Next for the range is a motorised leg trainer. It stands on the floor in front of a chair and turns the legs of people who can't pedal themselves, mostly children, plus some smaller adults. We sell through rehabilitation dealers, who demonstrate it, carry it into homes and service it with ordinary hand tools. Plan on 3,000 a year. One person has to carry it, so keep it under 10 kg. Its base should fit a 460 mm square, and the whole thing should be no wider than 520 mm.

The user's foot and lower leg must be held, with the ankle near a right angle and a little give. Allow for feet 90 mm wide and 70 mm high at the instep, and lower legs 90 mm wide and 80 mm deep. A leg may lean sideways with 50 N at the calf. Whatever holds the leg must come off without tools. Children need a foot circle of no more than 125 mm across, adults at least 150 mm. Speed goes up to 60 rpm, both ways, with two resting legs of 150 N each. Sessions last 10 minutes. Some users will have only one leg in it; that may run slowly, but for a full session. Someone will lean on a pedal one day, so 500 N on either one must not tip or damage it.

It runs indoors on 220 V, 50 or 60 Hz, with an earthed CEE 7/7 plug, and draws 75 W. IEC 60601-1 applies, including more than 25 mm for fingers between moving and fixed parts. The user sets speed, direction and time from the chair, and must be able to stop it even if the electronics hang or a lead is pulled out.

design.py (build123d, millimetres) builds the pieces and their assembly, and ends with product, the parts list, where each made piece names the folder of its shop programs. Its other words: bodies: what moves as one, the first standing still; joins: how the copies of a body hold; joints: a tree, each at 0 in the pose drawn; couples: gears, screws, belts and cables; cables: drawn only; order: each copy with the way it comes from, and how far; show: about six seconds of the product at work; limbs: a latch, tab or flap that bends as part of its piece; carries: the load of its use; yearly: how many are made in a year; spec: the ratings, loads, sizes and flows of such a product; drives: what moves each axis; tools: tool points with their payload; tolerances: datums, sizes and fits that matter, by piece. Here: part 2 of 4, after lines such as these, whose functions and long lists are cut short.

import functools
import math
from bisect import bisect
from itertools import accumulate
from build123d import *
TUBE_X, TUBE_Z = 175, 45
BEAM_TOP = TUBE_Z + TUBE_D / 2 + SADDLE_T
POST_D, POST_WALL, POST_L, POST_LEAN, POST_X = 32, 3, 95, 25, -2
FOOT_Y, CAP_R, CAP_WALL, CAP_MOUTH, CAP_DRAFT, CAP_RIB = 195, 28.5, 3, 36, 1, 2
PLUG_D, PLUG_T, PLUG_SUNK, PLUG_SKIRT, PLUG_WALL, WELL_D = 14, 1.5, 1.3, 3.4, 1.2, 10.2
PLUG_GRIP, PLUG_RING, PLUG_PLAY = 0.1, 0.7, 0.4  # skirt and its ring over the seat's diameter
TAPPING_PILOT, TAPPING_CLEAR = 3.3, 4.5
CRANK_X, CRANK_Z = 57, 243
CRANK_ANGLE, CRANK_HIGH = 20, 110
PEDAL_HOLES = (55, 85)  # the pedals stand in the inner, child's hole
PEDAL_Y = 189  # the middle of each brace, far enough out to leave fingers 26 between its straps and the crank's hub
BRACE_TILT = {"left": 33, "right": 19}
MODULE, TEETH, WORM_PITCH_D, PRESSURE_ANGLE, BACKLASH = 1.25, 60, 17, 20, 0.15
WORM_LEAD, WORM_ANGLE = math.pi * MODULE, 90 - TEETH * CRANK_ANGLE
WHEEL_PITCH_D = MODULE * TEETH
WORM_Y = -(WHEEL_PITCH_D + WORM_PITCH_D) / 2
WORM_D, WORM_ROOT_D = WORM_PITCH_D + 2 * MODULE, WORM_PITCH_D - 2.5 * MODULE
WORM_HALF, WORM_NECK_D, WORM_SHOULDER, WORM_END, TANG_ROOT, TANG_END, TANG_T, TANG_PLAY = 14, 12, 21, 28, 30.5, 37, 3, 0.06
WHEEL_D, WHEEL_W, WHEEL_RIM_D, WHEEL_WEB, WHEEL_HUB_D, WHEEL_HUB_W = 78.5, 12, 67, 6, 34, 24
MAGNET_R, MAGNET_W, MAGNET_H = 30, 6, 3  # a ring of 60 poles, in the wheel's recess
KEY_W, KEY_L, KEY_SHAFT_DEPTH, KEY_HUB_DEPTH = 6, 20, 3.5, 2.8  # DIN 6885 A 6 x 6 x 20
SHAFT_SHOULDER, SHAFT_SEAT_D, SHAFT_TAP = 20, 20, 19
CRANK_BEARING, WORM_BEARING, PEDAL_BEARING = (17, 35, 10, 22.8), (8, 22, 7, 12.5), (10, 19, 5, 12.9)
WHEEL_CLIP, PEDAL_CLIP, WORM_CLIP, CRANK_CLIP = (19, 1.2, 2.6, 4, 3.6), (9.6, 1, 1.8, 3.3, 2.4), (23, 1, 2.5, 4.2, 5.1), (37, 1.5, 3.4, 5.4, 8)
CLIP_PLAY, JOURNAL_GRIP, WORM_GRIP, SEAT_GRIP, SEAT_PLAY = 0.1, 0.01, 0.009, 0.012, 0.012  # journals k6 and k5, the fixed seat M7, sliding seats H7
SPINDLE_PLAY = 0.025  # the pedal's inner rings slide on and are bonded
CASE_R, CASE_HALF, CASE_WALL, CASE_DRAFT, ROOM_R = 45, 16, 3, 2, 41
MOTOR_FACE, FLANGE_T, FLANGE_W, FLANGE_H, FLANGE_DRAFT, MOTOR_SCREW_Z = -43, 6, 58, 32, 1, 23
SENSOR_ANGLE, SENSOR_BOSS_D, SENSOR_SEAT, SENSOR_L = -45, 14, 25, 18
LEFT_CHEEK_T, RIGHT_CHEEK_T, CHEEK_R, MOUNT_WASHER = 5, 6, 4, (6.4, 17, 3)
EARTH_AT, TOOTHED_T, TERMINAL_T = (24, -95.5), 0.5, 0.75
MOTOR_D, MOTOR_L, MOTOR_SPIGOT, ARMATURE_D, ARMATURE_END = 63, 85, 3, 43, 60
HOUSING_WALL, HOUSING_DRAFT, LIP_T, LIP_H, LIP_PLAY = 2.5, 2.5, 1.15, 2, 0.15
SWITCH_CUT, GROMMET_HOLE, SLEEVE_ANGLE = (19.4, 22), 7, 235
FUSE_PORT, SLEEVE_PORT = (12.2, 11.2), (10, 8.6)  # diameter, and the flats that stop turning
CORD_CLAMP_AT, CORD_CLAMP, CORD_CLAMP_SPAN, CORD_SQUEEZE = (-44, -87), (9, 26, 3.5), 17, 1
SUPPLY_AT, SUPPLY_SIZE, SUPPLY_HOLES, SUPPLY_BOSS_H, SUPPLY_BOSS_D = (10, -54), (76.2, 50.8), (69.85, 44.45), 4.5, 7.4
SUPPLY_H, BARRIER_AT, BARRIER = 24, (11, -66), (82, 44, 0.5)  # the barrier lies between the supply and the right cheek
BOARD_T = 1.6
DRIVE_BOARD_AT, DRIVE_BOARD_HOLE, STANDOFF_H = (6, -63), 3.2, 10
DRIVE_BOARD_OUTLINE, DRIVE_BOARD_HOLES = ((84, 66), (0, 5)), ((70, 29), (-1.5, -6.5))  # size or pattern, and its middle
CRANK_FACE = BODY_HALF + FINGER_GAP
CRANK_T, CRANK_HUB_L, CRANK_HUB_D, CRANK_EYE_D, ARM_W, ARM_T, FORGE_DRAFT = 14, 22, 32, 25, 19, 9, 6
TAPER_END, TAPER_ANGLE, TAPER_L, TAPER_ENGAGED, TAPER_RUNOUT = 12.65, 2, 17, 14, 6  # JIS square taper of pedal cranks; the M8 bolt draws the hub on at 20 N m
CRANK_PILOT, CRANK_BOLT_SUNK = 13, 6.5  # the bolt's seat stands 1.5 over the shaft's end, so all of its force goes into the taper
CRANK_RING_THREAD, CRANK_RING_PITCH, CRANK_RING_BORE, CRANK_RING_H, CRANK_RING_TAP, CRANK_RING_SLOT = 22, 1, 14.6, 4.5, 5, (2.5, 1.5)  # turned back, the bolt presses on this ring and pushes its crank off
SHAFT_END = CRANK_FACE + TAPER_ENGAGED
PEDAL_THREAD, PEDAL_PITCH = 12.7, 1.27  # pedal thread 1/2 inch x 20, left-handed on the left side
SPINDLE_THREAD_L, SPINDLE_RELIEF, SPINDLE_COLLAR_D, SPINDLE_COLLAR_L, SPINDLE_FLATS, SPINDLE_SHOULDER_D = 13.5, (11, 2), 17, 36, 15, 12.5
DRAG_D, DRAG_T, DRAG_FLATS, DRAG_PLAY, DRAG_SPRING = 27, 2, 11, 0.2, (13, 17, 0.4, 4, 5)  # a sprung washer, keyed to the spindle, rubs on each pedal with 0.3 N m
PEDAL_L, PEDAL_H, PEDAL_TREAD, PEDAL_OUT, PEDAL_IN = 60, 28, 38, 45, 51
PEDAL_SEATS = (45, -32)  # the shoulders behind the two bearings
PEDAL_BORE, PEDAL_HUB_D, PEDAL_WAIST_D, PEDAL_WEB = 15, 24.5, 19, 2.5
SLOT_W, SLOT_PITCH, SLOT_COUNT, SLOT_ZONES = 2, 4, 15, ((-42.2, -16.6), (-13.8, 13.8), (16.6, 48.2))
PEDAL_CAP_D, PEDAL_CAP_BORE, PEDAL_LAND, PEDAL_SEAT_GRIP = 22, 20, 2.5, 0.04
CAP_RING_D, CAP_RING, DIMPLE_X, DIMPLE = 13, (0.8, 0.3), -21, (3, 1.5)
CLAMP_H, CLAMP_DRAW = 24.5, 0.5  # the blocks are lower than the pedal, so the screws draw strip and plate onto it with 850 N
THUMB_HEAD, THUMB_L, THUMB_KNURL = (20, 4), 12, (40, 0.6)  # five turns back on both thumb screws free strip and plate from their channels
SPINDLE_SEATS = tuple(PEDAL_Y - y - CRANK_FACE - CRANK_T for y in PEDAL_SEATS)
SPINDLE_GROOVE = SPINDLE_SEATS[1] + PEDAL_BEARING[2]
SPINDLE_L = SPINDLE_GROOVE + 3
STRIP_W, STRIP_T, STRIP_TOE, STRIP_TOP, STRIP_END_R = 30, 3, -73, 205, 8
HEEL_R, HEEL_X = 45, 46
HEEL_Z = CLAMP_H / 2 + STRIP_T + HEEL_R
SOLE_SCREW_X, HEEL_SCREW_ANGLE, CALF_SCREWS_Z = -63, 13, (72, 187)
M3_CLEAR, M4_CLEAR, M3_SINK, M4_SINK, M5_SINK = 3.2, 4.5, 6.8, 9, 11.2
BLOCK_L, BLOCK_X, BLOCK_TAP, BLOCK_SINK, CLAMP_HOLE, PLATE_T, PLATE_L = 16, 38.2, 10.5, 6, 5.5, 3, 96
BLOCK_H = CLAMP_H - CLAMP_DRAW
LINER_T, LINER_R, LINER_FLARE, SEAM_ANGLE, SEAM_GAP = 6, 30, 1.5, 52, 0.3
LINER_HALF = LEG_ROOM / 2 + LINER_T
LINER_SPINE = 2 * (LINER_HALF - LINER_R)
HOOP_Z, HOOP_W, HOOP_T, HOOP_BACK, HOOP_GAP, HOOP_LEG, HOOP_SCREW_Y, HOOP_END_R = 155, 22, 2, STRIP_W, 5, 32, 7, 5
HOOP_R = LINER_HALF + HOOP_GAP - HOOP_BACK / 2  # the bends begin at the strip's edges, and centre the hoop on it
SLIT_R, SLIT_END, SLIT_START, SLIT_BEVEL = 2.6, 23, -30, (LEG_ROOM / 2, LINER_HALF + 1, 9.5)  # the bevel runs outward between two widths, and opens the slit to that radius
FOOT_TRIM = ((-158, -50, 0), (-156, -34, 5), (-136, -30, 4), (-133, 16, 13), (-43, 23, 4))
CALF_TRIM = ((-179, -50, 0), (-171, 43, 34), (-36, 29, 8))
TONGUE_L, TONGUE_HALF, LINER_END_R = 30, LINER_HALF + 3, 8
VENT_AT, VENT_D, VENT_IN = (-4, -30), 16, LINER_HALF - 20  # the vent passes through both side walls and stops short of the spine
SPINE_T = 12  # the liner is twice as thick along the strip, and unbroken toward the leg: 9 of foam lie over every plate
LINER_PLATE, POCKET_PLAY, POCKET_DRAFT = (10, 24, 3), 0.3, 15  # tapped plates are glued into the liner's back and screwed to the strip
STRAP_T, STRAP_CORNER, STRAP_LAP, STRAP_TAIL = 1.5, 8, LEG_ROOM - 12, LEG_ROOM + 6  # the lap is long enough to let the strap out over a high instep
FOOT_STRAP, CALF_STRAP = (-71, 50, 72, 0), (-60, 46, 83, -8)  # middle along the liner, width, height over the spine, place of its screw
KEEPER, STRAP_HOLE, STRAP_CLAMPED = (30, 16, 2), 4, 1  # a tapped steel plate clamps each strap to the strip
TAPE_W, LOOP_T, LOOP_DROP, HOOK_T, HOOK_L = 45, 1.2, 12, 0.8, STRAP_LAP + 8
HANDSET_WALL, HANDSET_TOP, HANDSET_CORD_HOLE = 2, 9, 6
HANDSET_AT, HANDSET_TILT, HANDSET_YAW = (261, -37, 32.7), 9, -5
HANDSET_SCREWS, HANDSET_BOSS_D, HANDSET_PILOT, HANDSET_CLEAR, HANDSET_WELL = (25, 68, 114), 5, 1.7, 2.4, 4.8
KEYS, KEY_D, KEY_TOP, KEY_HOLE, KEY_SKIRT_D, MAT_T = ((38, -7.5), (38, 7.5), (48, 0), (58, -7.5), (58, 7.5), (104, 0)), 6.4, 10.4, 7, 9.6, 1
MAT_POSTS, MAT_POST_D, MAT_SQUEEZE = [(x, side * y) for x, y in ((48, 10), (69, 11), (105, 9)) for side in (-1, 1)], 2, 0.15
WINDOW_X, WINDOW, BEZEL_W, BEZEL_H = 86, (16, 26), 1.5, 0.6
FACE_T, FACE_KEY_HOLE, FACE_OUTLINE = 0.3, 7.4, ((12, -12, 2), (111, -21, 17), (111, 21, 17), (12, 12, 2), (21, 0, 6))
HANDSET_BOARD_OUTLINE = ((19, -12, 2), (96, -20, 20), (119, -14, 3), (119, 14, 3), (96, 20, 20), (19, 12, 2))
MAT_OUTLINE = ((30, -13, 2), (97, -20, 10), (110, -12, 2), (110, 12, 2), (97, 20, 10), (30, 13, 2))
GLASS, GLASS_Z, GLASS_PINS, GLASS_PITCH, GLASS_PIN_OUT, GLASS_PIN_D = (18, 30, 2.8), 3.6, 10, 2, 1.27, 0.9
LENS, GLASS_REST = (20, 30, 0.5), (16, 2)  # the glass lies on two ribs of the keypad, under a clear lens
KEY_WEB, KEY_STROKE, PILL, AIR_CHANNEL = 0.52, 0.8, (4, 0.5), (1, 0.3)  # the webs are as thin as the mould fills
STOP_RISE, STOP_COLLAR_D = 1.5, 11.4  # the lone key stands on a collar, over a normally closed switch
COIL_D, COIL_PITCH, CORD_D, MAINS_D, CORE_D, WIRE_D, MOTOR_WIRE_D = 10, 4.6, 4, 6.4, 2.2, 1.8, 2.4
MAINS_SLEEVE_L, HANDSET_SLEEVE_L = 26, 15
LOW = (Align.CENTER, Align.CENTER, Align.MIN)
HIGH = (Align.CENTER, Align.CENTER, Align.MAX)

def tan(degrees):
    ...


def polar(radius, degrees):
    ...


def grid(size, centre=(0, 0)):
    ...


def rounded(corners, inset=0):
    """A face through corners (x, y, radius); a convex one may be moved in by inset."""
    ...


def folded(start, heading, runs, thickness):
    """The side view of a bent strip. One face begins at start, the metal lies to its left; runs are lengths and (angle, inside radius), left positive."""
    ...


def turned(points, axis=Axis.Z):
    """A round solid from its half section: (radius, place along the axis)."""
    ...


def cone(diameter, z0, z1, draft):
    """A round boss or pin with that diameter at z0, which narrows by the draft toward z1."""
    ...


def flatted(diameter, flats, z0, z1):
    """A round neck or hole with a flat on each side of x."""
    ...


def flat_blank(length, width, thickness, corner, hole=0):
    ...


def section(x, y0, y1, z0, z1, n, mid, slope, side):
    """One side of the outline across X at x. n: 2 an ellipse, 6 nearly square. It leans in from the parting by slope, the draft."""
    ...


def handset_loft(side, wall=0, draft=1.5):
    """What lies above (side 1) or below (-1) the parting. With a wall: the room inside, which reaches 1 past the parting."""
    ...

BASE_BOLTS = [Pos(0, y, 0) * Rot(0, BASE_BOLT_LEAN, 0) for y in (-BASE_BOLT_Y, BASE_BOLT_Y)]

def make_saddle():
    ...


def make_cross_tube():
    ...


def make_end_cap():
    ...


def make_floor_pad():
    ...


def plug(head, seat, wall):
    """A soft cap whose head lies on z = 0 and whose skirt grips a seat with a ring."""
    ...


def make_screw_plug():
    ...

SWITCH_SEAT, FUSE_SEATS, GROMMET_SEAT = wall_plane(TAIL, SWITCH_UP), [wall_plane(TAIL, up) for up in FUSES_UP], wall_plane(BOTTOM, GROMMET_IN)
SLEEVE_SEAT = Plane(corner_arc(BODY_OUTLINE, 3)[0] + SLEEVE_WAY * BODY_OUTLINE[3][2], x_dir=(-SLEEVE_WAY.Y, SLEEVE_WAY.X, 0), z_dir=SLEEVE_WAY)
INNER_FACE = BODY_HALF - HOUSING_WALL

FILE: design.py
def wheel_section(z):
    """The wheel's teeth at z from its middle plane: what a hob in the worm's shape leaves as it rolls through. A tooth's middle lies on +x."""
    pitch_r, hob_r = WHEEL_PITCH_D / 2, WORM_D / 2 + MODULE / 4
    root = -WORM_Y - math.sqrt(hob_r ** 2 - z * z)

    def gap_edge(radius, side):
        """How far to that side the hob's thread reaches at this radius, as an angle."""
        reach = math.acos(min(root / radius, 1))
        angles = []
        for swing in (reach * k / 100 for k in range(-100, 101)):
            depth = -WORM_Y - radius * math.cos(swing)
            flank = (WORM_LEAD / 2 + BACKLASH) / 2 - (math.hypot(depth, z) - WORM_PITCH_D / 2) * tan(PRESSURE_ANGLE)
            angles.append(swing + (side * flank + WORM_LEAD / math.tau * math.atan2(z, depth) - radius * math.sin(swing)) / pitch_r)
        return math.degrees(side * max(side * angle for angle in angles))

    radii = [root + MODULE * height for height in (0, 0.12, 0.45, 1, 1.7, 2.4)]
    rising, falling = ([(radius, gap_edge(radius, side) - side * 180 / TEETH) for radius in radii[::side]] for side in (1, -1))
    edges = []
    for k in range(TEETH):
        up, down, after = ([(*polar(radius, angle + n * 360 / TEETH), z) for radius, angle in flank] for flank, n in ((rising, k), (falling, k), (rising, k + 1)))
        edges += [Edge.make_spline(up), Edge.make_line(up[-1], down[0]), Edge.make_spline(down), Edge.make_line(down[-1], after[0])]
    return Wire(edges)


def make_worm_wheel():
    """Throated: the rim wraps the worm, so that the teeth bear along lines."""
    bore, hub, end, face = SHAFT_SEAT_D / 2, WHEEL_HUB_D / 2, WHEEL_HUB_W / 2, WHEEL_W / 2
    with BuildPart(mode=Mode.PRIVATE) as blank:
        with BuildSketch(Plane.XZ):
            Rectangle(WHEEL_D / 2, WHEEL_W + 2, align=(Align.MIN, Align.CENTER))
            with Locations((-WORM_Y, 0)):
                Circle(WORM_PITCH_D / 2 - MODULE, mode=Mode.SUBTRACT)
        revolve(axis=Axis.Z)
    with BuildPart() as wheel:
        add(Solid.make_loft([wheel_section(face * k / 3) for k in range(-3, 4)]))
        add(blank.part, mode=Mode.INTERSECT)
        add([cone(WHEEL_RIM_D, side * WHEEL_WEB / 2, side * end, 0) for side in (-1, 1)], mode=Mode.SUBTRACT)
        Cylinder(hub, WHEEL_HUB_W)
        add(turned([(0, -end), (bore + 0.4, -end), (bore, 0.4 - end), (bore, end - 0.4), (bore + 0.4, end), (0, end)]), mode=Mode.SUBTRACT)
        Box(bore + KEY_HUB_DEPTH, KEY_W, WHEEL_HUB_W, align=(Align.MIN, Align.CENTER, Align.CENTER), mode=Mode.SUBTRACT)
    return wheel.part


SHAFT_GROOVE = (WHEEL_HUB_W / 2, WHEEL_HUB_W / 2 + WHEEL_CLIP[1] + CLIP_PLAY)
SHAFT_SEAT_PLAY, JOURNAL_END, SHAFT_NECK_D = 0.02, 32, 16.8


def taper_half(back):
    """From the axis to a face of the square taper, so far behind the shaft's end."""
    return TAPER_END / 2 + back * tan(TAPER_ANGLE)


# What is cut away over one face of the taper: along the shaft, across it, corner radius
TAPER_CUT = [*((SHAFT_END - back, taper_half(back), radius) for back, radius in ((-1, 0), (TAPER_L + TAPER_RUNOUT, TAPER_RUNOUT))),
             (SHAFT_END - TAPER_L - TAPER_RUNOUT, SHAFT_SEAT_D, 0), (SHAFT_END + 1, SHAFT_SEAT_D, 0)]


def make_crank_shaft():
    seat, journal, neck, groove = (SHAFT_SEAT_D - SHAFT_SEAT_PLAY) / 2, (CRANK_BEARING[0] + JOURNAL_GRIP) / 2, SHAFT_NECK_D / 2, WHEEL_CLIP[0] / 2
    half = [(seat, SHAFT_GROOVE[0]), (groove, SHAFT_GROOVE[0]), (groove, SHAFT_GROOVE[1]), (seat, SHAFT_GROOVE[1]), (seat, SHAFT_SHOULDER - 0.3), (seat - 0.3, SHAFT_SHOULDER),
            (journal, SHAFT_SHOULDER), (journal, JOURNAL_END), (neck, JOURNAL_END + 0.5), (neck, SHAFT_END - 1), (neck - 1, SHAFT_END), (4, SHAFT_END), (4, SHAFT_END - SHAFT_TAP),
            (3.4, SHAFT_END - SHAFT_TAP), (3.4, SHAFT_END - SHAFT_TAP - 4), (0, SHAFT_END - SHAFT_TAP - 6)]  # M8 in both ends
    with BuildPart() as shaft:
        add(turned([(r, -z) for r, z in half[::-1]] + half))
        flat = extrude(Plane.ZX * rounded(TAPER_CUT), amount=SHAFT_SEAT_D / 2, both=True, mode=Mode.PRIVATE)
        with PolarLocations(0, 4):
            add([flat, flat.mirror(Plane.XY)], mode=Mode.SUBTRACT)
        with BuildSketch(Plane.YZ.offset(SHAFT_SEAT_D / 2 - KEY_SHAFT_DEPTH)):
            SlotOverall(KEY_L, KEY_W, rotation=90)
        extrude(amount=KEY_W, mode=Mode.SUBTRACT)
    return shaft.part


# ---------------------------------------------------------------- cranks and pedals

CRANK_HUB_TOP = CRANK_HUB_L - CRANK_T / 2


def crank_forging(stock=0):
    """The arm about its parting plane, with stock on the faces of hub and eyes; the hub stands proud on the outer side only."""
    with BuildPart() as forging:
        with BuildSketch():
            Rectangle(PEDAL_HOLES[-1], ARM_W, align=(Align.MIN, Align.CENTER))
        extrude(amount=ARM_T / 2, both=True, taper=FORGE_DRAFT)
        fillet([e for e in forging.edges().filter_by(Axis.X) if abs(e.center().Z) > 1], 2)
        for x, diameter, top in ((0, CRANK_HUB_D, CRANK_HUB_TOP), *((x, CRANK_EYE_D, CRANK_T / 2) for x in PEDAL_HOLES)):
            with Locations((x, 0)):
                add([cone(diameter, 0, end, FORGE_DRAFT) for end in (-CRANK_T / 2 - stock, top + stock)])
    return forging.part


def crank_arm():
    with BuildPart() as crank:
        add(crank_forging())
        with BuildSketch(Plane.XY.offset(-CRANK_T / 2)):
            Rectangle(2 * taper_half(TAPER_ENGAGED), 2 * taper_half(TAPER_ENGAGED))
        extrude(amount=CRANK_HUB_L, taper=TAPER_ANGLE, mode=Mode.SUBTRACT)
        Hole(CRANK_PILOT / 2)
        with Locations((0, 0, CRANK_HUB_TOP)):  # the bolt lies sunk under its ring
            Cylinder((CRANK_RING_THREAD - CRANK_RING_PITCH) / 2, CRANK_BOLT_SUNK, align=HIGH, mode=Mode.SUBTRACT)
            Cylinder(CRANK_RING_THREAD / 2, CRANK_RING_TAP, align=HIGH, mode=Mode.SUBTRACT)  # M22 x 1
        with Locations(*[(x, 0) for x in PEDAL_HOLES]):
            Hole(PEDAL_THREAD / 2)
    return crank.part


def make_left_crank():
    return crank_arm()  # tapped left-handed


def make_right_crank():
    return crank_arm()


def make_crank_ring():
    bore, outer = CRANK_RING_BORE / 2, CRANK_RING_THREAD / 2
    with BuildPart() as collar:
        add(turned([(bore, 0), (outer - 0.6, 0), (outer, 0.6), (outer, CRANK_RING_H), (bore, CRANK_RING_H)]))  # M22 x 1
        with Locations((0, 0, CRANK_RING_H)):  # slotted for the fork that screws it in
            Box(CRANK_RING_THREAD + 1, *CRANK_RING_SLOT, align=HIGH, mode=Mode.SUBTRACT)
    return collar.part


def pedal_spindle():
    thread, relief, collar, shoulder = PEDAL_THREAD / 2, SPINDLE_RELIEF[0] / 2, SPINDLE_COLLAR_D / 2, SPINDLE_SHOULDER_D / 2
    journal, groove, first, slot = (PEDAL_BEARING[0] - SPINDLE_PLAY) / 2, PEDAL_CLIP[0] / 2, SPINDLE_SEATS[0] - PEDAL_BEARING[2], PEDAL_CLIP[1] + CLIP_PLAY
    with BuildPart() as spindle:
        add(turned([(0, -SPINDLE_THREAD_L), (thread - 1, -SPINDLE_THREAD_L), (thread, 1 - SPINDLE_THREAD_L), (thread, -SPINDLE_RELIEF[1]), (relief, -SPINDLE_RELIEF[1]), (relief, 0),
                    (collar, 0), (collar, SPINDLE_COLLAR_L), (shoulder, SPINDLE_COLLAR_L), (shoulder, first), (journal, first), (journal, SPINDLE_GROOVE), (groove, SPINDLE_GROOVE),
                    (groove, SPINDLE_GROOVE + slot), (journal, SPINDLE_GROOVE + slot), (journal, SPINDLE_L - 0.5), (journal - 0.5, SPINDLE_L), (0, SPINDLE_L)]))
        for flats, start in ((SPINDLE_FLATS, 0), (DRAG_FLATS, SPINDLE_COLLAR_L)):  # for the spanner, and for the drag washer
            with Locations(*[(side * (flats / 2 + 1), 0, start) for side in (-1, 1)]):
                Box(2, SPINDLE_COLLAR_D, first, align=LOW, mode=Mode.SUBTRACT)
    return spindle.part


def make_left_pedal_spindle():
    return pedal_spindle()  # threaded left-handed


def make_right_pedal_spindle():
    return pedal_spindle()


def make_drag_washer():
    with BuildPart() as washer:
        Cylinder(DRAG_D / 2, DRAG_T, align=LOW)
        add(flatted(SPINDLE_SHOULDER_D + DRAG_PLAY, DRAG_FLATS + DRAG_PLAY, 0, DRAG_T), mode=Mode.SUBTRACT)
    return washer.part


def pedal_dimple():
    return Pos(DIMPLE_X, -PEDAL_OUT, 0) * Rot(-90, 0, 0) * cone(DIMPLE[0], 0, DIMPLE[1], 5)


def pedal_bores(stock=0):
    """The two halves of the stepped bore, which meet in the middle; with stock, the seats as moulded."""
    seat, bore, mouth, recess = (PEDAL_BEARING[1] - PEDAL_SEAT_GRIP) / 2, PEDAL_BORE / 2, PEDAL_CAP_BORE / 2, PEDAL_CAP_D / 2 + PLUG_PLAY
    waist, outer_face = bore - 0.45, PEDAL_SEATS[1] - PEDAL_BEARING[2]
    floors, root = (PEDAL_SEATS[0] + stock, PEDAL_SEATS[1] - stock), seat - 1.4 * stock
    inner = [(0, 0), (waist, 0), (bore, floors[0]), (root, floors[0]), (seat - stock, PEDAL_IN - 0.5 - stock), (seat + 0.5, PEDAL_IN), (0, PEDAL_IN)]
    outer = [(0, 0), (waist, 0), (bore, floors[1]), (root, floors[1]), (seat - stock, outer_face + 2 * stock), (mouth, outer_face - 1), (mouth, PLUG_SUNK - PEDAL_OUT),
             (recess, PLUG_SUNK - PEDAL_OUT), (recess, -PEDAL_OUT), (0, -PEDAL_OUT)]
    return [turned(half, Axis.Y) for half in (inner, outer)]


def make_pedal_body(stock=0):
    hub, waist = PEDAL_HUB_D / 2, PEDAL_WAIST_D / 2
    with BuildPart(mode=Mode.PRIVATE) as slots:  # the tread's grooves, which also core the body
        with BuildSketch(Plane.XY.offset(PEDAL_H / 2)):
            for y0, y1 in SLOT_ZONES:
                with Locations((0, (y0 + y1) / 2)):
                    with GridLocations(SLOT_PITCH, 0, SLOT_COUNT, 1):
                        Rectangle(SLOT_W, y1 - y0)
        extrude(amount=(PEDAL_WEB - PEDAL_H) / 2, taper=0.7)
        add(turned([(0, -PEDAL_OUT), (hub, -PEDAL_OUT), (hub, PEDAL_SEATS[1] + 2), (waist, PEDAL_SEATS[1] + 5), (waist, PEDAL_SEATS[0] - 5), (hub, PEDAL_SEATS[0] - 2),
                    (hub, PEDAL_IN), (0, PEDAL_IN)], Axis.Y), mode=Mode.SUBTRACT)
    with BuildPart() as pedal:
        with BuildSketch(Plane.XZ.offset(PEDAL_OUT)):
            end = ((PEDAL_TREAD / 2, -PEDAL_H / 2), (PEDAL_L / 2, -PEDAL_LAND / 2), (PEDAL_L / 2, PEDAL_LAND / 2), (PEDAL_TREAD / 2, PEDAL_H / 2))
            Polygon(*[(side * x, side * z) for side in (1, -1) for x, z in end], align=None)
        extrude(amount=-PEDAL_OUT - PEDAL_IN)
        with Locations(*[(0, 0, side * (CLAMP_H + PEDAL_H) / 2) for side in (-1, 1)]):  # channels for the brace's strip and clamp plate
            Box(PEDAL_L, STRIP_W + 0.4, PEDAL_H, mode=Mode.SUBTRACT)
        add([slots.part, slots.part.mirror(Plane.XY), *pedal_bores(stock), pedal_dimple()], mode=Mode.SUBTRACT)
    return pedal.part


def make_pedal_cap():
    with BuildPart() as cap:
        add(plug(PEDAL_CAP_D, PEDAL_CAP_BORE, PLUG_WALL))
        add(turned([((CAP_RING_D - CAP_RING[0]) / 2, PLUG_T), (CAP_RING_D / 2, PLUG_T - CAP_RING[1]), ((CAP_RING_D + CAP_RING[0]) / 2, PLUG_T)]), mode=Mode.SUBTRACT)
    return cap.part


# ---------------------------------------------------------------- braces

STRIP_RUNS = [HEEL_X - STRIP_TOE, (90, HEEL_R), STRIP_TOP - HEEL_Z]
STRIP_BACK = HEEL_X + HEEL_R + STRIP_T
FOOT_LINER = Pos(HEEL_X, 0, HEEL_Z)
CALF_LINER = Location(Plane((HEEL_X, 0, HEEL_Z), x_dir=(0, 0, -1), z_dir=(-1, 0, 0)))
# Places on a liner's spine, z toward the leg
FOOT_SEATS = [Pos(SOLE_SCREW_X - HEEL_X, 0, -HEEL_R), Rot(0, -HEEL_SCREW_ANGLE, 0) * Pos(0, 0, -HEEL_R)]
CALF_SEATS = [Pos(HEEL_Z - z, 0, -HEEL_R) for z in CALF_SCREWS_Z]
LINER_SEATS = [FOOT_LINER * seat for seat in FOOT_SEATS] + [CALF_LINER * seat for seat in CALF_SEATS]
HEEL_SAG = HEEL_R - math.sqrt(HEEL_R ** 2 - (LINER_PLATE[0] / 2) ** 2)  # in the heel's bend the plate stands on its two edges
FOOT_PLATES = [FOOT_SEATS[0], FOOT_SEATS[1] * Pos(0, 0, HEEL_SAG)]
LINER_PLATES = [FOOT_LINER * seat for seat in FOOT_PLATES] + [CALF_LINER * seat for seat in CALF_SEATS]
FOOT_ANCHOR, CALF_ANCHOR = (Pos(middle + offset, 0, -HEEL_R) for middle, _, _, offset in (FOOT_STRAP, CALF_STRAP))
STRAP_SEATS = [FOOT_LINER * FOOT_ANCHOR, CALF_LINER * CALF_ANCHOR]
STRAP_SINKS = [seat * Location((0, 0, -STRIP_T), (180, 0, 0)) for seat in STRAP_SEATS]
BLOCK_SEATS = [Pos(side * BLOCK_X, 0, CLAMP_H / 2 + STRIP_T) for side in (-1, 1)]
HOOP_SEATS = [Location((STRIP_BACK - STRIP_T, y, HOOP_Z), (0, -90, 0)) for y in (-HOOP_SCREW_Y, HOOP_SCREW_Y)]


def make_brace_strip():
    with BuildPart() as strip:
        extrude(Plane.XZ * folded((STRIP_TOE, CLAMP_H / 2), 0, STRIP_RUNS, STRIP_T), amount=STRIP_W / 2, both=True)
        fillet(strip.edges().filter_by(Axis.Z).group_by(Axis.X)[0] + strip.edges().filter_by(Axis.X).group_by(Axis.Z)[-1], STRIP_END_R)
        with Locations(*LINER_SEATS):
            Cylinder(M3_CLEAR / 2, 3 * STRIP_T, mode=Mode.SUBTRACT)
        with Locations(*STRAP_SINKS):
            CounterSinkHole(M3_CLEAR / 2, M3_SINK / 2, 2 * STRIP_T, counter_sink_angle=90)
        with Locations(*HOOP_SEATS):
            CounterSinkHole(M4_CLEAR / 2, M4_SINK / 2, 2 * STRIP_T, counter_sink_angle=90)
        with Locations(*BLOCK_SEATS):
            CounterSinkHole(CLAMP_HOLE / 2, M5_SINK / 2, 2 * STRIP_T, counter_sink_angle=90)
    return strip.part


HOOP_RUNS = [HOOP_LEG, (90, HOOP_R), HOOP_BACK, (90, HOOP_R), HOOP_LEG]


def make_calf_hoop():
    with BuildPart() as hoop:
        extrude(folded((-HOOP_LEG - HOOP_R, -HOOP_BACK / 2 - HOOP_R - HOOP_T), 0, HOOP_RUNS, HOOP_T), amount=HOOP_W / 2, both=True)
        fillet(hoop.edges().filter_by(Axis.Y).group_by(Axis.X)[0], HOOP_END_R)
        with Locations(*[Location((0, y, 0), (0, 90, 0)) for y in (-HOOP_SCREW_Y, HOOP_SCREW_Y)]):
            Cylinder(M4_CLEAR / 2, 3 * HOOP_T, mode=Mode.SUBTRACT)
    return hoop.part


def make_clamp_block():
    with BuildPart() as block:
        Box(BLOCK_L, STRIP_W, BLOCK_H)
        Hole(4.2 / 2)
        with Locations(*[Rot(turn, 0, 0) * Pos(0, 0, BLOCK_H / 2) for turn in (0, 180)]):
            Cylinder(2.5, BLOCK_TAP, align=HIGH, mode=Mode.SUBTRACT)  # M5 from both ends, sunk to clear the screw's head
            Cone(0, BLOCK_SINK / 2, BLOCK_SINK / 2, align=HIGH, mode=Mode.SUBTRACT)
    return block.part


def make_strap_keeper():
    return flat_blank(*KEEPER, 3, 3)  # tapped M3


def make_liner_plate():
    return flat_blank(*LINER_PLATE, 3, 3)  # tapped M3


def make_clamp_plate():
    with BuildPart() as plate:
        with BuildSketch():
            RectangleRounded(PLATE_L, STRIP_W, 2)
            with GridLocations(2 * BLOCK_X, 0, 2, 1):
                Circle(CLAMP_HOLE / 2, mode=Mode.SUBTRACT)
        extrude(amount=PLATE_T)
    return plate.part


def trough(inset, floor):
    """The liner's trough as a solid, its sides and its floor moved in by so much: straight toward -x, and turning round the heel's centre toward +x."""
    def section(top):
        radius, centre = LINER_R - inset, Vector(LINER_SPINE / 2, LINER_R - HEEL_R + floor - inset)
        low, middle, side = (centre + Vector(*polar(radius, angle)) for angle in (-90, -45, -LINER_FLARE))
        with BuildSketch() as half:
            with BuildLine():
                ThreePointArc(low, middle, side)
                Polyline(side, (side.X + (top - side.Y) * tan(LINER_FLARE), top), (0, top), (0, low.Y), low)
            make_face()
            mirror(about=Plane.YZ)
        return Plane.YZ * half.face()

    with BuildPart() as solid:
        extrude(section(2 * HEEL_R), amount=STRIP_TOP, dir=(-1, 0, 0))
        revolve(section(0), Axis((0, 0, 0), (0, -1, 0)), 80)
    return solid.part


def liner_side(trim, seam):
    """All that lies under a liner's rim, seen from the side; the seam runs through the heel's centre and opens into a slit."""
    along, across = Vector(*polar(1, seam - 90)), Vector(*polar(1, seam))
    on_seam = lambda s, back=SEAM_GAP: tuple(along * s - across * back)[:2]
    far = 2 * HEEL_R

    def slit(radius, y):
        with BuildSketch(Plane.XZ.offset(y), mode=Mode.PRIVATE) as drop:
            with BuildLine():
                Polyline(on_seam(SLIT_END, radius), on_seam(SLIT_START, 0), on_seam(SLIT_END, -radius))
                ThreePointArc(on_seam(SLIT_END, -radius), on_seam(SLIT_END + radius, 0), on_seam(SLIT_END, radius))
            make_face()
        return drop.sketch.face()

    inner, outer, radius = SLIT_BEVEL
    with BuildPart() as prism:
        extrude(Plane.XZ * rounded([(trim[0][0], -far, 0), (far, -far, 0), (*on_seam(far), 0), (*on_seam(SLIT_START - 8), 0), *trim[::-1]]), amount=far, both=True)
        loft([slit(*size) for size in ((radius, -far), (radius, -outer), (SLIT_R, -inner), (SLIT_R, inner), (radius, outer), (radius, far))], ruled=True, mode=Mode.SUBTRACT)
    return prism.part


def plate_pocket(seat, plate):
    """The blind pocket in a liner's back for a plate that lies on that seat."""
    length, width, thickness = plate
    with BuildPart() as pocket:
        with BuildSketch(Plane(seat).offset(thickness)):
            RectangleRounded(length + 2 * POCKET_PLAY, width + 2 * POCKET_PLAY, 3)
        extrude(amount=-LINER_T, taper=-POCKET_DRAFT)
    return pocket.part


def liner(trim, seam, plates, anchor):
    with BuildPart() as pad:
        add(trough(0, 0))
        add(trough(LINER_T, SPINE_T), mode=Mode.SUBTRACT)
        add(liner_side(trim, seam), mode=Mode.INTERSECT)
        with BuildSketch(Plane.XZ):  # the free end is rounded toward the back
            with Locations((trim[0][0] + 1, -HEEL_R - 0.1)):
                RectangleRounded(2 * STRIP_TOP, STRIP_TOP, LINER_END_R, align=(Align.MIN, Align.MIN))
        extrude(amount=LINER_HALF + LINER_T, both=True, mode=Mode.INTERSECT)
        add([*(plate_pocket(seat, LINER_PLATE) for seat in plates), plate_pocket(anchor * Pos(0, 0, STRAP_CLAMPED), KEEPER)], mode=Mode.SUBTRACT)
    return pad.part


def make_foot_liner():
    with BuildPart() as pad:
        add(liner(FOOT_TRIM, SEAM_ANGLE, FOOT_PLATES, FOOT_ANCHOR))
        with BuildSketch():  # the round tongue under the toes
            with Locations((FOOT_TRIM[1][0] - 0.5 + TONGUE_L, 0)):
                Ellipse(TONGUE_L, TONGUE_HALF)
                Rectangle(STRIP_TOP, 2 * TONGUE_HALF, align=(Align.MIN, Align.CENTER))
        extrude(amount=HEEL_R + 1, both=True, mode=Mode.INTERSECT)
    return pad.part


VENTS = [Location((VENT_AT[0], side * VENT_IN, VENT_AT[1]), (-90 * side, 0, 0)) for side in (-1, 1)]


def make_calf_liner():
    with BuildPart() as pad:
        add(liner(CALF_TRIM, 90 - SEAM_ANGLE, CALF_SEATS, CALF_ANCHOR))
        with Locations(*VENTS):
            Cylinder(VENT_D / 2, HEEL_R, align=LOW, mode=Mode.SUBTRACT)
    return pad.part


def strap_runs(height):
    """Once round the liner; the hook end laps over the loop end in front."""
    side = height - LINER_R - STRAP_CORNER - 2 * STRAP_T
    return [STRAP_LAP, (90, STRAP_CORNER), side, (90, LINER_R), LINER_SPINE, (90, LINER_R), side + STRAP_T + LOOP_T + HOOK_T, (90, STRAP_CORNER), STRAP_TAIL]


def strap_start(height):
    return STRAP_LAP + STRAP_CORNER - LINER_R - LINER_SPINE / 2, height


def strap(width, height, offset):
    with BuildPart() as band:
        extrude(Plane.YZ * folded(strap_start(height), 180, strap_runs(height), STRAP_T), amount=width / 2, both=True)
        with Locations((offset, 0)):
            Cylinder(STRAP_HOLE / 2, 3 * STRAP_T, mode=Mode.SUBTRACT)
    return band.part


def make_foot_strap():
    return strap(*FOOT_STRAP[1:])


def make_calf_strap():
    return strap(*CALF_STRAP[1:])


# ---------------------------------------------------------------- boards and handset

def make_drive_board():
    with BuildPart() as board:
        with BuildSketch():
            with Locations(DRIVE_BOARD_OUTLINE[1]):
                Rectangle(*DRIVE_BOARD_OUTLINE[0])
            with Locations(*grid(*DRIVE_BOARD_HOLES)):
                Circle(DRIVE_BOARD_HOLE / 2, mode=Mode.SUBTRACT)
        extrude(amount=BOARD_T)
    return board.part


HANDSET_POSTS = [(x, 0) for x in HANDSET_SCREWS]
GLASS_X = WINDOW_X - 1
GLASS_PIN_HOLES = [(GLASS_X - GLASS[0] / 2 - GLASS_PIN_OUT, (k - (GLASS_PINS - 1) / 2) * GLASS_PITCH) for k in range(GLASS_PINS)]
HANDSET_SCREW_SEAT = -BOARD_T / 2 - HANDSET_WALL

@functools.cache
def handset_body(side, wall=0):
    """One half of the handset as a solid, or the room in it; the upper half is flat on top."""
    with BuildPart() as half:
        add(handset_loft(side, wall))
        if side > 0:
            split(bisect_by=Plane.XY.offset(HANDSET_TOP - wall), keep=Keep.BOTTOM)
    return half.part


def handset_cord_hole():
    return turned([(0, -2), (HANDSET_CORD_HOLE / 2, -2), (HANDSET_CORD_HOLE / 2, 6), (0, 6)], Axis.X)


def handset_top_bosses():
    with BuildPart() as bosses:
        with Locations(*HANDSET_POSTS):
            add(cone(HANDSET_BOSS_D - 0.4, BOARD_T / 2, HANDSET_TOP - 1, -1))
            add(cone(HANDSET_PILOT, BOARD_T / 2, HANDSET_TOP - 1.5, 0.5), mode=Mode.SUBTRACT)
        with Locations(*MAT_POSTS):
            add(cone(MAT_POST_D, BOARD_T / 2 + MAT_T - MAT_SQUEEZE, HANDSET_TOP - 1.5, -1))
    return bosses.part


def handset_bezel():
    with BuildPart() as bezel:
        with BuildSketch(Plane.XY.offset(HANDSET_TOP - 0.5)):
            with Locations((WINDOW_X, 0)):
                RectangleRounded(WINDOW[0] + 2 * BEZEL_W, WINDOW[1] + 2 * BEZEL_W, BEZEL_W)
        extrude(amount=BEZEL_H + 0.5, taper=5)
    return bezel.part


def handset_openings():
    with BuildPart() as openings:
        with BuildSketch(Plane.XY.offset(HANDSET_TOP + 1)):
            with Locations((WINDOW_X, 0)):
                RectangleRounded(*WINDOW, 1)
            with Locations(*KEYS):
                Circle(KEY_HOLE / 2 + 0.1)
        extrude(amount=-HANDSET_WALL - 1.5, taper=2)
    return openings.part


def make_handset_top():
    with BuildPart() as shell:
        add([handset_body(1), handset_bezel()])
        add(handset_body(1, HANDSET_WALL), mode=Mode.SUBTRACT)
        add(handset_top_bosses())
        add([handset_openings(), handset_cord_hole()], mode=Mode.SUBTRACT)
    return shell.part


def handset_bottom_bosses():
    with BuildPart() as bosses:
        with Locations(*HANDSET_POSTS):
            add(cone(HANDSET_WELL + 2.6, -BOARD_T / 2, -20, -1))
        add(handset_loft(-1, HANDSET_WALL / 2), mode=Mode.INTERSECT)
    return bosses.part


def handset_wells():
    with BuildPart() as wells:
        with Locations(*HANDSET_POSTS):
            add([cone(HANDSET_WELL, HANDSET_SCREW_SEAT, -17, -1), cone(HANDSET_CLEAR, -BOARD_T / 2, HANDSET_SCREW_SEAT, 0)])
    return wells.part


def make_handset_bottom():
    with BuildPart() as shell:
        add(handset_body(-1))
        add(handset_body(-1, HANDSET_WALL), mode=Mode.SUBTRACT)
        add(handset_bottom_bosses())
        add([handset_wells(), handset_cord_hole()], mode=Mode.SUBTRACT)
    return shell.part


FACE_WINDOW = (WINDOW[0] + 2 * BEZEL_W + 0.4, WINDOW[1] + 2 * BEZEL_W + 0.4)


def make_face_sheet():
    with BuildPart() as sheet:
        with BuildSketch():
            add(rounded(FACE_OUTLINE))
            with Locations(*KEYS):
                Circle(FACE_KEY_HOLE / 2, mode=Mode.SUBTRACT)
            with Locations((WINDOW_X, 0)):
                RectangleRounded(*FACE_WINDOW, BEZEL_W, mode=Mode.SUBTRACT)
        extrude(amount=FACE_T)
    return sheet.part


def make_display_lens():
    return flat_blank(*LENS, 1)


KEY_SHOULDER = MAT_T + (KEY_SKIRT_D - KEY_D) / 2
*PILL_KEYS, STOP_KEY = KEYS
KEY_RISES = {**dict.fromkeys(PILL_KEYS, 0), STOP_KEY: STOP_RISE}


def key_hollow(rise):
    """Under each key: the thin cone that snaps through, round the plunger that carries the carbon pill or presses the stop switch."""
    drop, plunger, tip = KEY_WEB * math.sqrt(2), PILL[0] / 2, KEY_STROKE + PILL[1] + rise
    foot, shoulder = KEY_SKIRT_D / 2 - 0.3, KEY_SHOULDER + rise
    return turned([(0, 0), (foot + rise * tan(3), 0), (foot, MAT_T + rise + 0.3 - drop), (KEY_D / 2 - drop, shoulder), (plunger + 0.1, shoulder), (plunger, tip), (0, tip)])


def key_button(rise):
    top = KEY_TOP - BOARD_T / 2
    with BuildPart() as button:
        add(turned([(0, MAT_T + rise), (KEY_SKIRT_D / 2, MAT_T + rise), (KEY_D / 2, KEY_SHOULDER + rise), (KEY_D / 2 - 0.1, top), (0, top)]))
        fillet(button.faces().sort_by(Axis.Z)[-1].edges(), 1)
    return button.part


def air_channels():
    """Grooves that vent the keys' hollows into each other, and into the mat's openings."""
    middle = KEYS[2]
    with BuildPart() as channels:
        with BuildSketch():
            for a, b in (*((middle, key) for key in PILL_KEYS if key != middle), (middle, HANDSET_POSTS[1]), (STOP_KEY, (GLASS_X, 0))):
                with Locations((Vector(*a) + Vector(*b)) / 2):
                    Rectangle(math.dist(a, b), AIR_CHANNEL[0], rotation=math.degrees(math.atan2(b[1] - a[1], b[0] - a[0])))
        extrude(amount=AIR_CHANNEL[1])
    return channels.part


def make_keypad():
    window = GLASS[1] - 6
    with BuildPart() as keypad:
        with BuildSketch():
            add(rounded(MAT_OUTLINE))
            with Locations((GLASS_X - 1, 0)):
                RectangleRounded(GLASS[0] + 3, window, 1, mode=Mode.SUBTRACT)
            with Locations(HANDSET_POSTS[1]):
                Circle(HANDSET_BOSS_D / 2, mode=Mode.SUBTRACT)
        extrude(amount=MAT_T)
        with BuildSketch(Plane.XY.offset(MAT_T)):
            with Locations(*[(GLASS_X, side * (window + GLASS_REST[1] + 1) / 2) for side in (-1, 1)]):
                Rectangle(*GLASS_REST)
        extrude(amount=GLASS_Z - BOARD_T / 2 - MAT_T, taper=3)
        with Locations(STOP_KEY):
            add(cone(STOP_COLLAR_D, MAT_T, MAT_T + STOP_RISE, 3))
        for key, rise in KEY_RISES.items():
            with Locations(key):
                add(key_button(rise))
                add(key_hollow(rise), mode=Mode.SUBTRACT)
        add(air_channels(), mode=Mode.SUBTRACT)
    return keypad.part


def make_handset_board():
    with BuildPart() as board:
        with BuildSketch():
            add(rounded(HANDSET_BOARD_OUTLINE))
            with Locations(*HANDSET_POSTS):
                Circle(HANDSET_CLEAR / 2, mode=Mode.SUBTRACT)
            with Locations(*GLASS_PIN_HOLES):
                Circle(GLASS_PIN_D / 2, mode=Mode.SUBTRACT)
        extrude(amount=BOARD_T)
    return board.part


# ---------------------------------------------------------------- bought parts

def machine_screw(d, length, head_d, head_h, key, crown):
    """Socket screws: a cap head with a small crown, a button head with a large one."""
    with BuildPart() as screw:
        Cylinder(head_d / 2, head_h, align=LOW)
        fillet(screw.edges().group_by(Axis.Z)[-1], crown)
        Cylinder(d / 2, length, align=HIGH)
        chamfer(screw.edges().group_by(Axis.Z)[0], d / 10)
        with BuildSketch(Plane.XY.offset(head_h)):
            RegularPolygon(key / 2, 6, major_radius=False)
        extrude(amount=-head_h / 2, mode=Mode.SUBTRACT)
    return screw.part


def pan_screw(d, length, head_d, head_h, point=0):
    with BuildPart() as screw:
        add(turned([(0, head_h), (0.33 * head_d, head_h), (head_d / 2, 0.55 * head_h), (head_d / 2, 0), (d / 2, 0), (d / 2, (point or d / 10) - length),
                    (0.1 * d if point else 0.4 * d, -length), (0, -length)]))
        with Locations((0, 0, head_h)):
            for turn in (0, 90):
                Box(head_d / 2, head_d / 9, head_h / 2, rotation=(0, 0, turn), align=HIGH, mode=Mode.SUBTRACT)
    return screw.part


def sunk_screw(d, length, head_d, key):
    with BuildPart() as screw:
        add(turned([(0, 0), (head_d / 2, 0), (d / 2, (d - head_d) / 2), (d / 2, d / 10 - length), (0.4 * d, -length), (0, -length)]))
        with BuildSketch():
            RegularPolygon(key / 2, 6, major_radius=False)
        extrude(amount=-0.4 * d, mode=Mode.SUBTRACT)
    return screw.part


def make_thumb_screw():
    (diameter, height), (grooves, width) = THUMB_HEAD, THUMB_KNURL
    with BuildPart() as screw:
        Cylinder(diameter / 2, height, align=LOW)
        chamfer(screw.edges().filter_by(GeomType.CIRCLE), 0.5)
        with PolarLocations(diameter / 2, grooves):
            Box(width, width, height, rotation=(0, 0, 45), align=LOW, mode=Mode.SUBTRACT)
        Cylinder(2.5, THUMB_L, align=HIGH)  # M5
        chamfer(screw.edges().group_by(Axis.Z)[0], 0.5)
    return screw.part


def hexagon(flats, height, bore=0, depth=None):
    with BuildPart() as part:
        with BuildSketch():
            RegularPolygon(flats / 2, 6, major_radius=False)
        extrude(amount=height)
        if bore:
            Cylinder(bore / 2, depth or height, align=LOW, mode=Mode.SUBTRACT)
    return part.part


def ring(bore, outside, height):
    return turned([(bore / 2, 0), (outside / 2, 0), (outside / 2, height), (bore / 2, height)])


def make_hoop_nut():
    with BuildPart() as nut:
        add([hexagon(7, 3.2, 4), turned([(2, 3.2), (3.3, 3.2), (3.3, 4.5), (2.8, 5), (2, 5)])])
    return nut.part


def make_crank_bolt():
    with BuildPart() as bolt:
        add(machine_screw(8, 16, 14, 4.4, 5, 2.7))
        Cylinder(8.9, 1.6, align=LOW)
    return bolt.part


def make_blanking_plug():
    r = PEDAL_THREAD / 2
    return turned([(0, 0), (r - 0.5, 0), (r, 0.5), (r, CRANK_T - 0.5), (r - 0.5, CRANK_T), (0, CRANK_T)])


def wave_spring(bore, outside, sheet, height, turns):
    """Turns of three waves, crest to crest, as fitted."""
    step = (height - sheet / 4) / turns
    swing = (step - 3 * sheet / 4) / 2
    wave = lambda r: Edge.make_spline([(*polar(r, a), swing * (1 + math.cos(math.radians(3 * a)))) for a in range(0, 360, 10)], periodic=True)
    with BuildPart(mode=Mode.PRIVATE) as turn:
        extrude(Face.make_surface_from_curves(wave(bore / 2), wave(outside / 2)), amount=sheet, dir=(0, 0, 1))
    with BuildPart() as spring:
        for k in range(turns):
            with Locations(Location((0, 0, k * step), (0, 0, 60 * k))):
                add(turn.part)
    return spring.part


def make_loop_tape():
    """From the strap's inner end, over its front and down its side."""
    with BuildPart() as tape:
        extrude(Plane.YZ * folded((0, LOOP_T), 180, [STRAP_LAP, (90, STRAP_CORNER + STRAP_T), LOOP_DROP], LOOP_T), amount=TAPE_W / 2, both=True)
    return tape.part


def make_hook_tape():
    with BuildPart() as tape:
        Box(TAPE_W, HOOK_L, HOOK_T, align=(Align.CENTER, Align.MAX, Align.MIN))
    return tape.part


def make_contact_pill():
    return cone(PILL[0], 0, PILL[1], 0)


def make_cord_clamp():
    with BuildPart() as bar:
        add(flat_blank(*CORD_CLAMP, 4))
        with GridLocations(0, CORD_CLAMP_SPAN, 1, 2):
            Hole(TAPPING_CLEAR / 2)
    return bar.part


def make_standoff():
    with BuildPart() as standoff:
        add(hexagon(5.5, STANDOFF_H))
        Cylinder(1.5, 6, align=HIGH)
        with Locations((0, 0, STANDOFF_H)):
            Cylinder(1.5, 6, align=HIGH, mode=Mode.SUBTRACT)
    return standoff.part


def bearing_rings(size):
    """Inner ring with its raceway; outer ring with the seals, and the row of balls as a ridge."""
    bore, outside, width, inner = size
    race = lambda r: [(r, 0.3 * width), (r - width / 10, width / 2), (r, 0.7 * width)]
    return (turned([(bore / 2, 0.3), (bore / 2 + 0.3, 0), (inner / 2, 0), *race(inner / 2), (inner / 2, width), (bore / 2 + 0.3, width), (bore / 2, width - 0.3)]),
            turned([(inner / 2 + 0.05, 0.3), (0.43 * outside, 0.3), (0.43 * outside, 0), (outside / 2, 0), (outside / 2, width), (0.43 * outside, width),
                    (0.43 * outside, width - 0.3), (inner / 2 + 0.05, width - 0.3), *race(inner / 2 + 0.05)[::-1]]))


def circlip(size, side):
    """side 1: on a shaft; -1: in a bore."""
    groove, thickness, width, lug, gap = size
    r = groove / 2
    with BuildPart() as clip:
        with BuildSketch():
            with Locations((0, 0.2 * side * width)):
                Circle(r + 0.8 * side * width)
            if side < 0:
                disc = Circle(r, mode=Mode.PRIVATE) - Pos(0, -0.2 * width) * Circle(r - 0.8 * width, mode=Mode.PRIVATE)
                add(disc, mode=Mode.REPLACE)
            with Locations((0, -r - side * lug / 2 + 0.4)):
                Rectangle(gap + 2 * lug, lug + 0.8)
            Circle(r, mode=Mode.SUBTRACT if side > 0 else Mode.INTERSECT)
            Rectangle(gap, groove, align=(Align.CENTER, Align.MAX), mode=Mode.SUBTRACT)
        extrude(amount=thickness)
    return clip.part


def make_key():
    with BuildPart() as key:
        with BuildSketch():
            SlotOverall(KEY_L, KEY_W)
        extrude(amount=KEY_W)
    return key.part


def make_ring_magnet():
    return ring(2 * MAGNET_R - MAGNET_W, 2 * MAGNET_R + MAGNET_W, MAGNET_H)


def make_motor_stator():
    """The face lies on z = 0, the shaft points to +z."""
    r, spigot, magnets = MOTOR_D / 2, WORM_BEARING[1] / 2 - 0.02, ARMATURE_D / 2 + 0.6
    with BuildPart() as can:
        add(turned([(4.05, MOTOR_SPIGOT - 1), (6.5, MOTOR_SPIGOT - 1), (6.5, MOTOR_SPIGOT), (spigot - 0.4, MOTOR_SPIGOT), (spigot, MOTOR_SPIGOT - 0.4), (spigot, 0), (r - 1, 0), (r, -1),
                    (r, 7 - MOTOR_L), (r - 4, 3 - MOTOR_L), (12, 3 - MOTOR_L), (11, -MOTOR_L), (0, -MOTOR_L), (0, 2 - MOTOR_L), (4.05, 2 - MOTOR_L), (4.05, 9 - MOTOR_L),
                    (r - 2, 9 - MOTOR_L), (r - 2, -ARMATURE_END - 3), (magnets, -ARMATURE_END - 3), (magnets, -14), (r - 2, -14), (r - 2, -9), (4.05, -9)]))
        with Locations(*[(0, side * MOTOR_SCREW_Z) for side in (-1, 1)]):
            Cylinder(2.5, 8, align=HIGH, mode=Mode.SUBTRACT)  # M5
    return can.part


def make_motor_rotor():
    end, floor, r = -MOTOR_FACE - TANG_ROOT - 0.5, -MOTOR_FACE - TANG_END - 0.5, ARMATURE_D / 2
    with BuildPart() as rotor:
        add(turned([(0, end), (6, end), (6, MOTOR_SPIGOT - 0.5), (4, MOTOR_SPIGOT - 0.5), (4, -11), (r - 4, -11), (r - 2, -17), (r, -17), (r, -ARMATURE_END), (r - 2, -ARMATURE_END),
                    (r - 4, -ARMATURE_END - 5), (9, -ARMATURE_END - 5), (9, 10 - MOTOR_L), (4, 10 - MOTOR_L), (4, 3 - MOTOR_L), (0, 3 - MOTOR_L)]))
        with Locations((0, 0, floor)):
            Box(MOTOR_D, TANG_T + TANG_PLAY, end, align=LOW, mode=Mode.SUBTRACT)  # the slot for the worm's tang
    return rotor.part


def make_hall_sensor():
    with BuildPart() as sensor:
        add(hexagon(10, 4))
        Cylinder(4, SENSOR_L, align=HIGH)
        Cylinder(2.5, 7, align=LOW)
    return sensor.part


SUPPLY_IN, SUPPLY_OUT, SUPPLY_SOCKET_H = (-32, 0), (32, 0), 10


def make_power_supply():
    tall = SUPPLY_H - BOARD_T
    with BuildPart() as supply:
        with BuildSketch():
            Rectangle(*SUPPLY_SIZE)
            with Locations(*grid(SUPPLY_HOLES)):
                Circle(1.65, mode=Mode.SUBTRACT)
        extrude(amount=BOARD_T)
        with Locations((0, 0, BOARD_T)):
            for at, size in (((6, 2), (24, 26, tall)), ((-20, 16), (14, 12, 13)), ((4, 21), (26, 3, tall)), ((8, -20), (24, 3, tall)), (SUPPLY_IN, (8, 12, SUPPLY_SOCKET_H)), (SUPPLY_OUT, (8, 16, SUPPLY_SOCKET_H))):
                with Locations(at):  # transformer, choke, heat sinks, sockets
                    Box(*size, align=LOW)
            for at, diameter, height in (((-17, -8), 18, tall), ((23, 12), 8, 15), ((23, -11), 8, 15)):
                with Locations(at):
                    Cylinder(diameter / 2, height, align=LOW)
    return supply.part


SWITCH_TABS, SWITCH_DEPTH, SWITCH_TAB_L, ROCKER_TILT = [(x, y) for x in (0, 7) for y in (-5.5, 5.5)], 12.5, 7.5, 10


def make_switch_body():
    with BuildPart() as switch:
        Box(21, 24, 2, align=LOW)
        fillet(switch.edges().filter_by(Axis.Z), 1)
        Box(18.9, 21.4, SWITCH_DEPTH, align=HIGH)
        with BuildSketch(Plane.XZ):  # snap wedges
            Polygon((9.4, -2.7), (10.4, -2.7), (9.4, -8), align=None)
            mirror(about=Plane.YZ)
        extrude(amount=4.8, both=True)
        with Locations((0, 0, -4.6)):
            Box(16.9, 20, 8, align=LOW, mode=Mode.SUBTRACT)
        with Locations(Location((0, 0, 1), (90, 0, 0))):
            Cylinder(0.65, 21.2, mode=Mode.SUBTRACT)
        with Locations(*[(x, y, -SWITCH_DEPTH) for x, y in SWITCH_TABS]):
            Box(0.8, 4.8, SWITCH_TAB_L, align=HIGH)
    return switch.part


def make_switch_rocker():
    with BuildPart() as rocker:
        with BuildSketch(Plane.XZ):
            Circle(8.3)
            Polygon((0, 1.3), (-8.3, 2.8), (-8.3, -2), (8.3, -2), (8.3, 2.8), align=None, mode=Mode.INTERSECT)
        extrude(amount=9.8, both=True)
        Cylinder(0.6, 21, rotation=(90, 0, 0))
    return rocker.part


FUSE_DEPTH, FUSE_TAB_L, FUSE_TAB_X = 22, 5, 3


def make_fuse_holder():
    neck, flats = (size - 0.2 for size in FUSE_PORT)
    with BuildPart() as holder:
        add(turned([(0, 0), (neck / 2, 0), (neck / 2, -2.9), (neck / 2 + 1.2, -2.9), (flats / 2 - 0.2, -8), (flats / 2 - 0.2, -FUSE_DEPTH), (0, -FUSE_DEPTH)]))  # with its snap wedges
        add(flatted(2 * neck, flats, -FUSE_DEPTH, 0), mode=Mode.INTERSECT)
        add(turned([(0, 1.5), (7, 1.5), (7.5, 1), (7.5, 0), (0, 0)]))
        with Locations((0, 0, 1.5)):
            Box(9, 1.2, 1.2, align=HIGH, mode=Mode.SUBTRACT)
        with Locations(*[(side * FUSE_TAB_X, 0, -FUSE_DEPTH) for side in (-1, 1)]):
            Box(0.6, 3, FUSE_TAB_L, align=HIGH)
    return holder.part


def ribbed_sleeve(cord, neck, root, tip, length, ribs, wall):
    """A cord's bend guard: its neck lies in a wall under z = 0, its ribs stand outside."""
    points, step = [(cord / 2, -wall - 2.5), (neck / 2 + 1.5, -wall - 2.5), (neck / 2 + 1.5, -wall), (neck / 2, -wall), (neck / 2, 0), (root / 2, 0)], length / (ribs + 1)
    for k in range(ribs):
        r = (root + (tip - root) * (k + 1) / ribs) / 2
        points += [(r, (k + 1) * step - 0.6), (r - 0.7, (k + 1) * step - 0.6), (r - 0.7, (k + 1) * step + 0.4), (r, (k + 1) * step + 0.4)]
    return turned(points + [(tip / 2, length), (cord / 2, length)])


def make_mains_sleeve():
    neck, flats = SLEEVE_PORT
    with BuildPart() as sleeve:
        add(ribbed_sleeve(MAINS_D, neck, 11, 9, MAINS_SLEEVE_L, 6, HOUSING_WALL))
        with Locations(*[(side * (flats / 2 + 1), 0) for side in (-1, 1)]):
            Box(2, neck, HOUSING_WALL, align=HIGH, mode=Mode.SUBTRACT)
    return sleeve.part


def make_grommet():
    outer, neck = GROMMET_HOLE / 2 + 1.5, GROMMET_HOLE / 2
    return turned([(CORD_D / 2, 1.5), (outer, 1.5), (outer, 0), (neck, 0), (neck, -HOUSING_WALL), (outer, -HOUSING_WALL), (outer, -4), (CORD_D / 2, -4)])


def make_earth_terminal():
    with BuildPart() as terminal:
        with BuildSketch():
            Circle(4)
            Rectangle(7, 2.8, align=(Align.MIN, Align.CENTER))
            Circle(2.15, mode=Mode.SUBTRACT)
        extrude(amount=TERMINAL_T)
        with Locations(Location((6.2, 0, 2.15), (0, 90, 0))):
            Cylinder(2.15, 10, align=LOW)
    return terminal.part


def make_toothed_washer():
    with BuildPart() as washer:
        with BuildSketch():
            Circle(3.1)
            with PolarLocations(3.2, 8):
                Rectangle(1.5, 1.2)
            Circle(2.15, mode=Mode.SUBTRACT)
        extrude(amount=TOOTHED_T)
    return washer.part


PLUG_L = 62


def make_mains_plug():
    with BuildPart() as plug_body:
        add(turned([(0, 0), (18.4, 0), (18.4, 17.5), (19.7, 17.5), (19.7, 20), (13, 26), (9, 38), (6, 40), (4.5, PLUG_L), (0, PLUG_L)]))
        with Locations((-9.5, 0), (9.5, 0)):  # CEE 7/7
            Cylinder(2.4, 19, align=HIGH)
    return plug_body.part


def make_display():
    with BuildPart() as display:
        Box(*GLASS, align=LOW)
        with Locations(*[(x - GLASS_X, y, 1.3) for x, y in GLASS_PIN_HOLES]):
            Box(0.3, 0.6, 7, align=HIGH)
            Box(GLASS_PIN_OUT + 0.5, 0.6, 1, align=(Align.MIN, Align.CENTER, Align.MAX))
    return display.part


# ---------------------------------------------------------------- places

SIDES = {"left": -1, "right": 1}
FLIP = Rot(180, 0, 0)
POST = Pos(POST_X, 0, BEAM_TOP) * Rot(0, POST_LEAN, 0)
DRIVE = Pos(CRANK_X, 0, CRANK_Z) * Rot(90, 0, 0)
TURNING = DRIVE * Rot(0, 0, CRANK_ANGLE)
TUBES = [Pos(-TUBE_X, 0, TUBE_Z) * Rot(0, 0, 180), Pos(TUBE_X, 0, TUBE_Z)]
CAPS = [Pos(x, 0, TUBE_Z) * Rot(0, 0, turn) * Pos(0, FOOT_Y, 0) for x in (-TUBE_X, TUBE_X) for turn in (180, 0)]
BOLTS = [tube * bolt for tube in TUBES for bolt in BASE_BOLTS]
WORM_LINE = DRIVE * Pos(0, WORM_Y, 0) * Rot(0, 90, 0)
WORM = WORM_LINE * Rot(0, 0, WORM_ANGLE)
MOTOR = WORM_LINE * Pos(0, 0, MOTOR_FACE) * Rot(0, 0, 90)
CRANK_BEARINGS = [DRIVE * turn * Pos(0, 0, SHAFT_SHOULDER) for turn in (Rot(), FLIP)]
WORM_BEARINGS = [WORM_LINE * Pos(0, 0, z) for z in (WORM_SHOULDER, -WORM_END)]
CRANKS = {"left": TURNING * Pos(0, 0, CRANK_FACE), "right": TURNING * Rot(0, 180, 0) * Pos(0, 0, CRANK_FACE)}
SPINDLES = {side: crank * Pos(PEDAL_HOLES[0], 0, CRANK_T) for side, crank in CRANKS.items()}
BRACES = {side: Pos(SPINDLES[side].position.X, way * PEDAL_Y, SPINDLES[side].position.Z) * Rot(0, -BRACE_TILT[side], 0) for side, way in SIDES.items()}
PEDALS = {side: BRACES[side] * Rot(0, 0, 90 + 90 * way) for side, way in SIDES.items()}
PEDAL_BEARINGS = [spindle * Pos(0, 0, z) for spindle in SPINDLES.values() for z in (SPINDLE_SEATS[0] - PEDAL_BEARING[2], SPINDLE_SEATS[1])]
LEFT_CHEEK_TOP, RIGHT_CHEEK_TOP = CASE_HALF + LEFT_CHEEK_T, CASE_HALF + RIGHT_CHEEK_T
DRIVE_BOARD = DRIVE * Pos(*DRIVE_BOARD_AT, LEFT_CHEEK_TOP + STANDOFF_H)
SUPPLY = DRIVE * Pos(*SUPPLY_AT, SUPPLY_BOSS_H - INNER_FACE) * Rot(0, 0, 180)
EARTH = DRIVE * Pos(*EARTH_AT, LEFT_CHEEK_TOP + TOOTHED_T)
SWITCH, GROMMET, SLEEVE, *FUSES = (DRIVE * Location(seat) for seat in (SWITCH_SEAT, GROMMET_SEAT, SLEEVE_SEAT, *FUSE_SEATS))
HANDSET = Pos(*HANDSET_AT) * Rot(0, 0, HANDSET_YAW) * Rot(0, HANDSET_TILT, 0)
HANDSET_SLEEVE = HANDSET * Pos(0.2, 0, 0) * Rot(0, -90, 0)
MAINS_PLUG = Pos(-45, 122, 19.7) * Rot(0, 0, 180) * Rot(0, -90, 0)
DRAG_FACE = PEDAL_Y - PEDAL_IN - CRANK_FACE - CRANK_T
BLOCKS = [Pos(side * BLOCK_X, 0, CLAMP_DRAW / 2) for side in (-1, 1)]
STRAPS = [(liner * Pos(middle, 0, -HEEL_R), height) for liner, (middle, _, height, _) in ((FOOT_LINER, FOOT_STRAP), (CALF_LINER, CALF_STRAP))]
LAPS = [place * Pos(0, *strap_start(height)) for place, height in STRAPS]
each_brace = lambda *places: [brace * place for brace in BRACES.values() for place in places]

if __name__ == "__main__":
    saddle, cross_tube, end_cap, floor_pad, screw_plug = make_saddle(), make_cross_tube(), make_end_cap(), make_floor_pad(), make_screw_plug()
    pedal_body, pedal_cap, crank_ring = make_pedal_body(), make_pedal_cap(), make_crank_ring()
    strip, hoop, block, plate = make_brace_strip(), make_calf_hoop(), make_clamp_block(), make_clamp_plate()
    foot_liner, calf_liner, foot_strap, calf_strap = make_foot_liner(), make_calf_liner(), make_foot_strap(), make_calf_strap()
    crank_inner, crank_outer = bearing_rings(CRANK_BEARING)
    worm_inner, worm_outer = bearing_rings(WORM_BEARING)
    pedal_inner, pedal_outer = bearing_rings(PEDAL_BEARING)
